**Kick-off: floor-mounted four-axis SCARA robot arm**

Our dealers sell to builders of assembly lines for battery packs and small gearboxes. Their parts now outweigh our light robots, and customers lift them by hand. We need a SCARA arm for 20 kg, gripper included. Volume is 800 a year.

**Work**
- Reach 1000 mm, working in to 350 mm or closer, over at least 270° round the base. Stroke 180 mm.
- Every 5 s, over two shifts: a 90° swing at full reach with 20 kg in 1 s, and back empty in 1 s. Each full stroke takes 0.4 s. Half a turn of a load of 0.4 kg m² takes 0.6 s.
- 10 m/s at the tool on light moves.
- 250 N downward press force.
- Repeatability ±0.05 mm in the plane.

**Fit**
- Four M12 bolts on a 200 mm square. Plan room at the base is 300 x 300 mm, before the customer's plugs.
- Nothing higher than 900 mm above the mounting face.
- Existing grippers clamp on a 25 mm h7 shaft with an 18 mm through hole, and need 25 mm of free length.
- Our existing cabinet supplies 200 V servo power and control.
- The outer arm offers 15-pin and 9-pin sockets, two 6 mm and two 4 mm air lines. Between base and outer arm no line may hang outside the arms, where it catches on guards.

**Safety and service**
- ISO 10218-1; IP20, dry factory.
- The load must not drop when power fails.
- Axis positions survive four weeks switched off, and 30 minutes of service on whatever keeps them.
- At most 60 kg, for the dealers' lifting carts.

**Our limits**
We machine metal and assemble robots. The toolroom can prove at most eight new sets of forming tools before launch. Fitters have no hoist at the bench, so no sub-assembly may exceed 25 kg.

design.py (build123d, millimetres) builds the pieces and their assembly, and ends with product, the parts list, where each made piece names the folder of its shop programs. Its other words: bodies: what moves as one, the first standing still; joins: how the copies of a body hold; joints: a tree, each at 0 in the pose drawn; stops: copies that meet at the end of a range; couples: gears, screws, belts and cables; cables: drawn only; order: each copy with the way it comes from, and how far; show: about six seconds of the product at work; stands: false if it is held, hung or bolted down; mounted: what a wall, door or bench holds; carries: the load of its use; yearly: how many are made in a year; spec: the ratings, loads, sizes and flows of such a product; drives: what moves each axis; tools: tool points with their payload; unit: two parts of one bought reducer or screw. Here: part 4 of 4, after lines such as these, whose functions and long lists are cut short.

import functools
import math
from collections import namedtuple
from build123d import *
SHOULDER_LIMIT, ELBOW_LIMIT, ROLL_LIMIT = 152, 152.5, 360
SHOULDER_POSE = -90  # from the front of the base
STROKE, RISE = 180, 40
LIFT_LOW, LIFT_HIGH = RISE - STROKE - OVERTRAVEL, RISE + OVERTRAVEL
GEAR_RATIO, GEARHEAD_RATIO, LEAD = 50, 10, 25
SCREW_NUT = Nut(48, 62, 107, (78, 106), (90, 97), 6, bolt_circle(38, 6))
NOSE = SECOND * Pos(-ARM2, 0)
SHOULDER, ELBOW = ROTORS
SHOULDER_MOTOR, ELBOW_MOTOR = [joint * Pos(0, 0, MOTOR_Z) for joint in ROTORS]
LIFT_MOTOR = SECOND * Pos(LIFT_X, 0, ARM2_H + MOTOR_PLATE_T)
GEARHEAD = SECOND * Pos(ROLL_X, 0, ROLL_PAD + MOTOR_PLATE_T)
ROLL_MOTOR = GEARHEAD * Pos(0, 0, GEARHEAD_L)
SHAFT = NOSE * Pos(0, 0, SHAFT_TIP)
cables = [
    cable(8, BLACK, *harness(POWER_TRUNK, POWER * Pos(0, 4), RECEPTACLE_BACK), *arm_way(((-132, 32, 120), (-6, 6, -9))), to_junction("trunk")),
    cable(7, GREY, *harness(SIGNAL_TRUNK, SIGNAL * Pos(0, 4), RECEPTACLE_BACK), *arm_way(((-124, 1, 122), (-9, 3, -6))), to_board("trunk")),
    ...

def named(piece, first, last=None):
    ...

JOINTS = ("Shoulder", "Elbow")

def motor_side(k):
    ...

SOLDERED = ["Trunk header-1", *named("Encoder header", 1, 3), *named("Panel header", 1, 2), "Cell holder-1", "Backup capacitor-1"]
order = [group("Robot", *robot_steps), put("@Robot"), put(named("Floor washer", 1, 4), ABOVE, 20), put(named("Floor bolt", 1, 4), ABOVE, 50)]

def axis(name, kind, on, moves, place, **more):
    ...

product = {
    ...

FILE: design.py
    "joins": [
        *[[f"{a}-{k}", f"{b}-{k}", "press"] for k in (1, 2)
          for a, b in (("Clamp dowel", "Inner clamp"), ("Guard tube", "Inner clamp"), ("Guard sleeve", "Pivot flange"), ("Arm dowel", "Pivot flange"))],
        *[[copy, f"{name} {part}-1", "press"] for k, name in enumerate(JOINTS, 1)
          for copy, part in ((f"Tube seal-{k}", "coupling hub"), (f"Guard sleeve-{k + 2}", "encoder"), (f"Stop dowel-{k}", "stop"))],
        *[[pad, f"{name} stop-1", "glue"] for name in JOINTS for pad in named(f"{name} stop pad", 1, 2)],
        *[[copy, "Shaft-1", "snap"] for copy in named("Collar ring", 1, 2)],
        *[[f"{piece}-{k + 1}", motor_side(k)[0], "press"] for k in (0, 1) for piece in ("Flange dowel", "Housing dowel", "Lip seal")],
        ["Bumper-1", "Screw nut-1", "press"], ["Bumper-2", "Spline pulley-1", "press"], ["Lower collar-1", "Shaft-1", "clamp"], ["Upper collar-1", "Shaft-1", "clamp"],
        *[[copy, "Board shelf-1", "press"] for copy in named("Standoff", 1, 4) + named("Clinch nut", 1, 2)],
        ["Earth stud-1", "User panel-1", "press"],  # clinched flush before the panel is painted
        *[[copy, "Upper cover-1", "press"] for copy in named("Panel insert", 1, 4)],  # melted in with a hot tip
        *[[copy, "Relay board-1", "solder"] for copy in SOLDERED], ["Backup cell-1", "Cell holder-1", "snap"],
        *[[f"Cable tie-{k}", f"Tie plate-{k}", "tie"] for k in (1, 2)], ["Cable tie-3", "Tie bridge-1", "tie"], ["Cable tie-4", "Board shelf-1", "tie"]],
    "joints": [
        axis("shoulder", "hinge", "base", "first arm", SHOULDER, range=[-SHOULDER_LIMIT - SHOULDER_POSE, SHOULDER_LIMIT - SHOULDER_POSE]),
        axis("elbow", "hinge", "first arm", "second arm", ELBOW, range=[-ELBOW_LIMIT, ELBOW_LIMIT]),
        axis("roll", "hinge", "second arm", "spline nut", NOSE, range=[-ROLL_LIMIT, ROLL_LIMIT]),
        axis("lift", "slide", "spline nut", "shaft", NOSE, range=[LIFT_LOW, LIFT_HIGH]),
        axis("shoulder rotor", "hinge", "base", "shoulder rotor", SHOULDER_MOTOR),
        axis("elbow rotor", "hinge", "second arm", "elbow rotor", ELBOW_MOTOR),
        axis("screw nut", "hinge", "second arm", "screw nut", NOSE * Pos(0, 0, SCREW_NUT.flange[0])),
        axis("lift rotor", "hinge", "second arm", "lift rotor", LIFT_MOTOR),
        axis("roll pulley", "hinge", "second arm", "roll pulley", GEARHEAD),
        axis("roll rotor", "hinge", "second arm", "roll rotor", ROLL_MOTOR)],
    "stops": [{"joint": "lift", "at": LIFT_HIGH, "between": ["Lower collar-1", "Bumper-2"]}, {"joint": "lift", "at": LIFT_LOW, "between": ["Upper collar-1", "Bumper-1"]}],
    "couples": [
        {"follows": "shoulder rotor", "drive": "shoulder", "ratio": -GEAR_RATIO, "between": ["Shoulder wave generator-1", "Shoulder flexspline-1"], "unit": True},
        {"follows": "elbow rotor", "drive": "elbow", "ratio": GEAR_RATIO, "between": ["Elbow wave generator-1", "Elbow flexspline-1"], "unit": True},
        # The screw nut's angle is the sum of these two: it turns with the roll, so that the shaft keeps its height, and against the shaft to lift it
        {"follows": "screw nut", "drive": "roll", "ratio": 1, "between": ["Screw nut-1", "Shaft-1"], "unit": True},
        {"follows": "screw nut", "drive": "lift", "ratio": -360 / LEAD, "between": ["Screw nut-1", "Shaft-1"], "unit": True},
        {"follows": "lift rotor", "drive": "screw nut", "between": ["Lift pulley-1", "Screw pulley-1"], "belt": "Lift belt-1"},
        {"follows": "roll pulley", "drive": "roll", "between": ["Roll pulley-1", "Spline pulley-1"], "belt": "Roll belt-1"},
        {"follows": "roll rotor", "drive": "roll pulley", "ratio": GEARHEAD_RATIO, "between": ["Sun gear-1", "Planet carrier-1"], "unit": True}],
    # Rated: the motor's torque (3.58 and 2.86 N m at 2000 rpm, 1.27 and 0.48 at 3000) through its gearing, at 75 to 80% in a strain wave gear and 85 to 90% by belt.
    # Peak: three times that at most; the controller holds the roll to what its belt's teeth bear. The size 40 gears bear 178 N m rated, 523 peak and 4000 rpm on grease.
    # Speed: 3920 and 3960 rpm at the wave generators, which together give the tool 11.5 m/s.
    "drives": [
        {"joint": "shoulder", "by": ["Shoulder stator-1", "Shoulder rotor-1"], "rated": 140, "peak": 395, "speed": 470},
        {"joint": "elbow", "by": ["Elbow stator-1", "Elbow rotor-1"], "rated": 105, "peak": 210, "speed": 475},
        {"joint": "lift", "by": ["Lift stator-1", "Lift rotor-1"], "rated": 540, "peak": 1600, "speed": 1100, "brake": True, "with": "roll"},
        {"joint": "roll", "by": ["Roll stator-1", "Roll rotor-1"], "rated": 9, "peak": 24, "speed": 1700, "brake": True}],
    "tools": [{"on": "Shaft-1", "at": list(SHAFT.position), "payload_kg": 20}],
    "cables": cables,
    "order": order,
    "show": [{"move": {"shoulder": 20, "elbow": 60, "lift": RISE - 2}, "seconds": 1}, {"move": {"lift": RISE - STROKE + 5}, "seconds": 0.5}, {"move": {"lift": RISE - 2}, "seconds": 0.5},
             {"move": {"shoulder": 175, "elbow": -100, "roll": 270}, "seconds": 1.5}, {"move": {"lift": RISE - STROKE + 5}, "seconds": 0.5}, {"move": {"lift": RISE - 2}, "seconds": 0.5},
             {"move": {"shoulder": 0, "elbow": 0, "roll": 0, "lift": 0}, "seconds": 1.5}],
    "carries": [{"on": ["Shaft-1"], "newtons": 196}],
    "stands": False,
    "mounted": ["Base-1", *named("Floor bolt", 1, 4)],
    "spec": {"grams": 50000, "volts": 200, "mates": [["Base-1", "holes 200"]], "ip": 20,
             "loads": [{"on": "Shaft-1", "newtons": 250, "way": [0, 0, 1], "at": list(SHAFT.position)}]}}
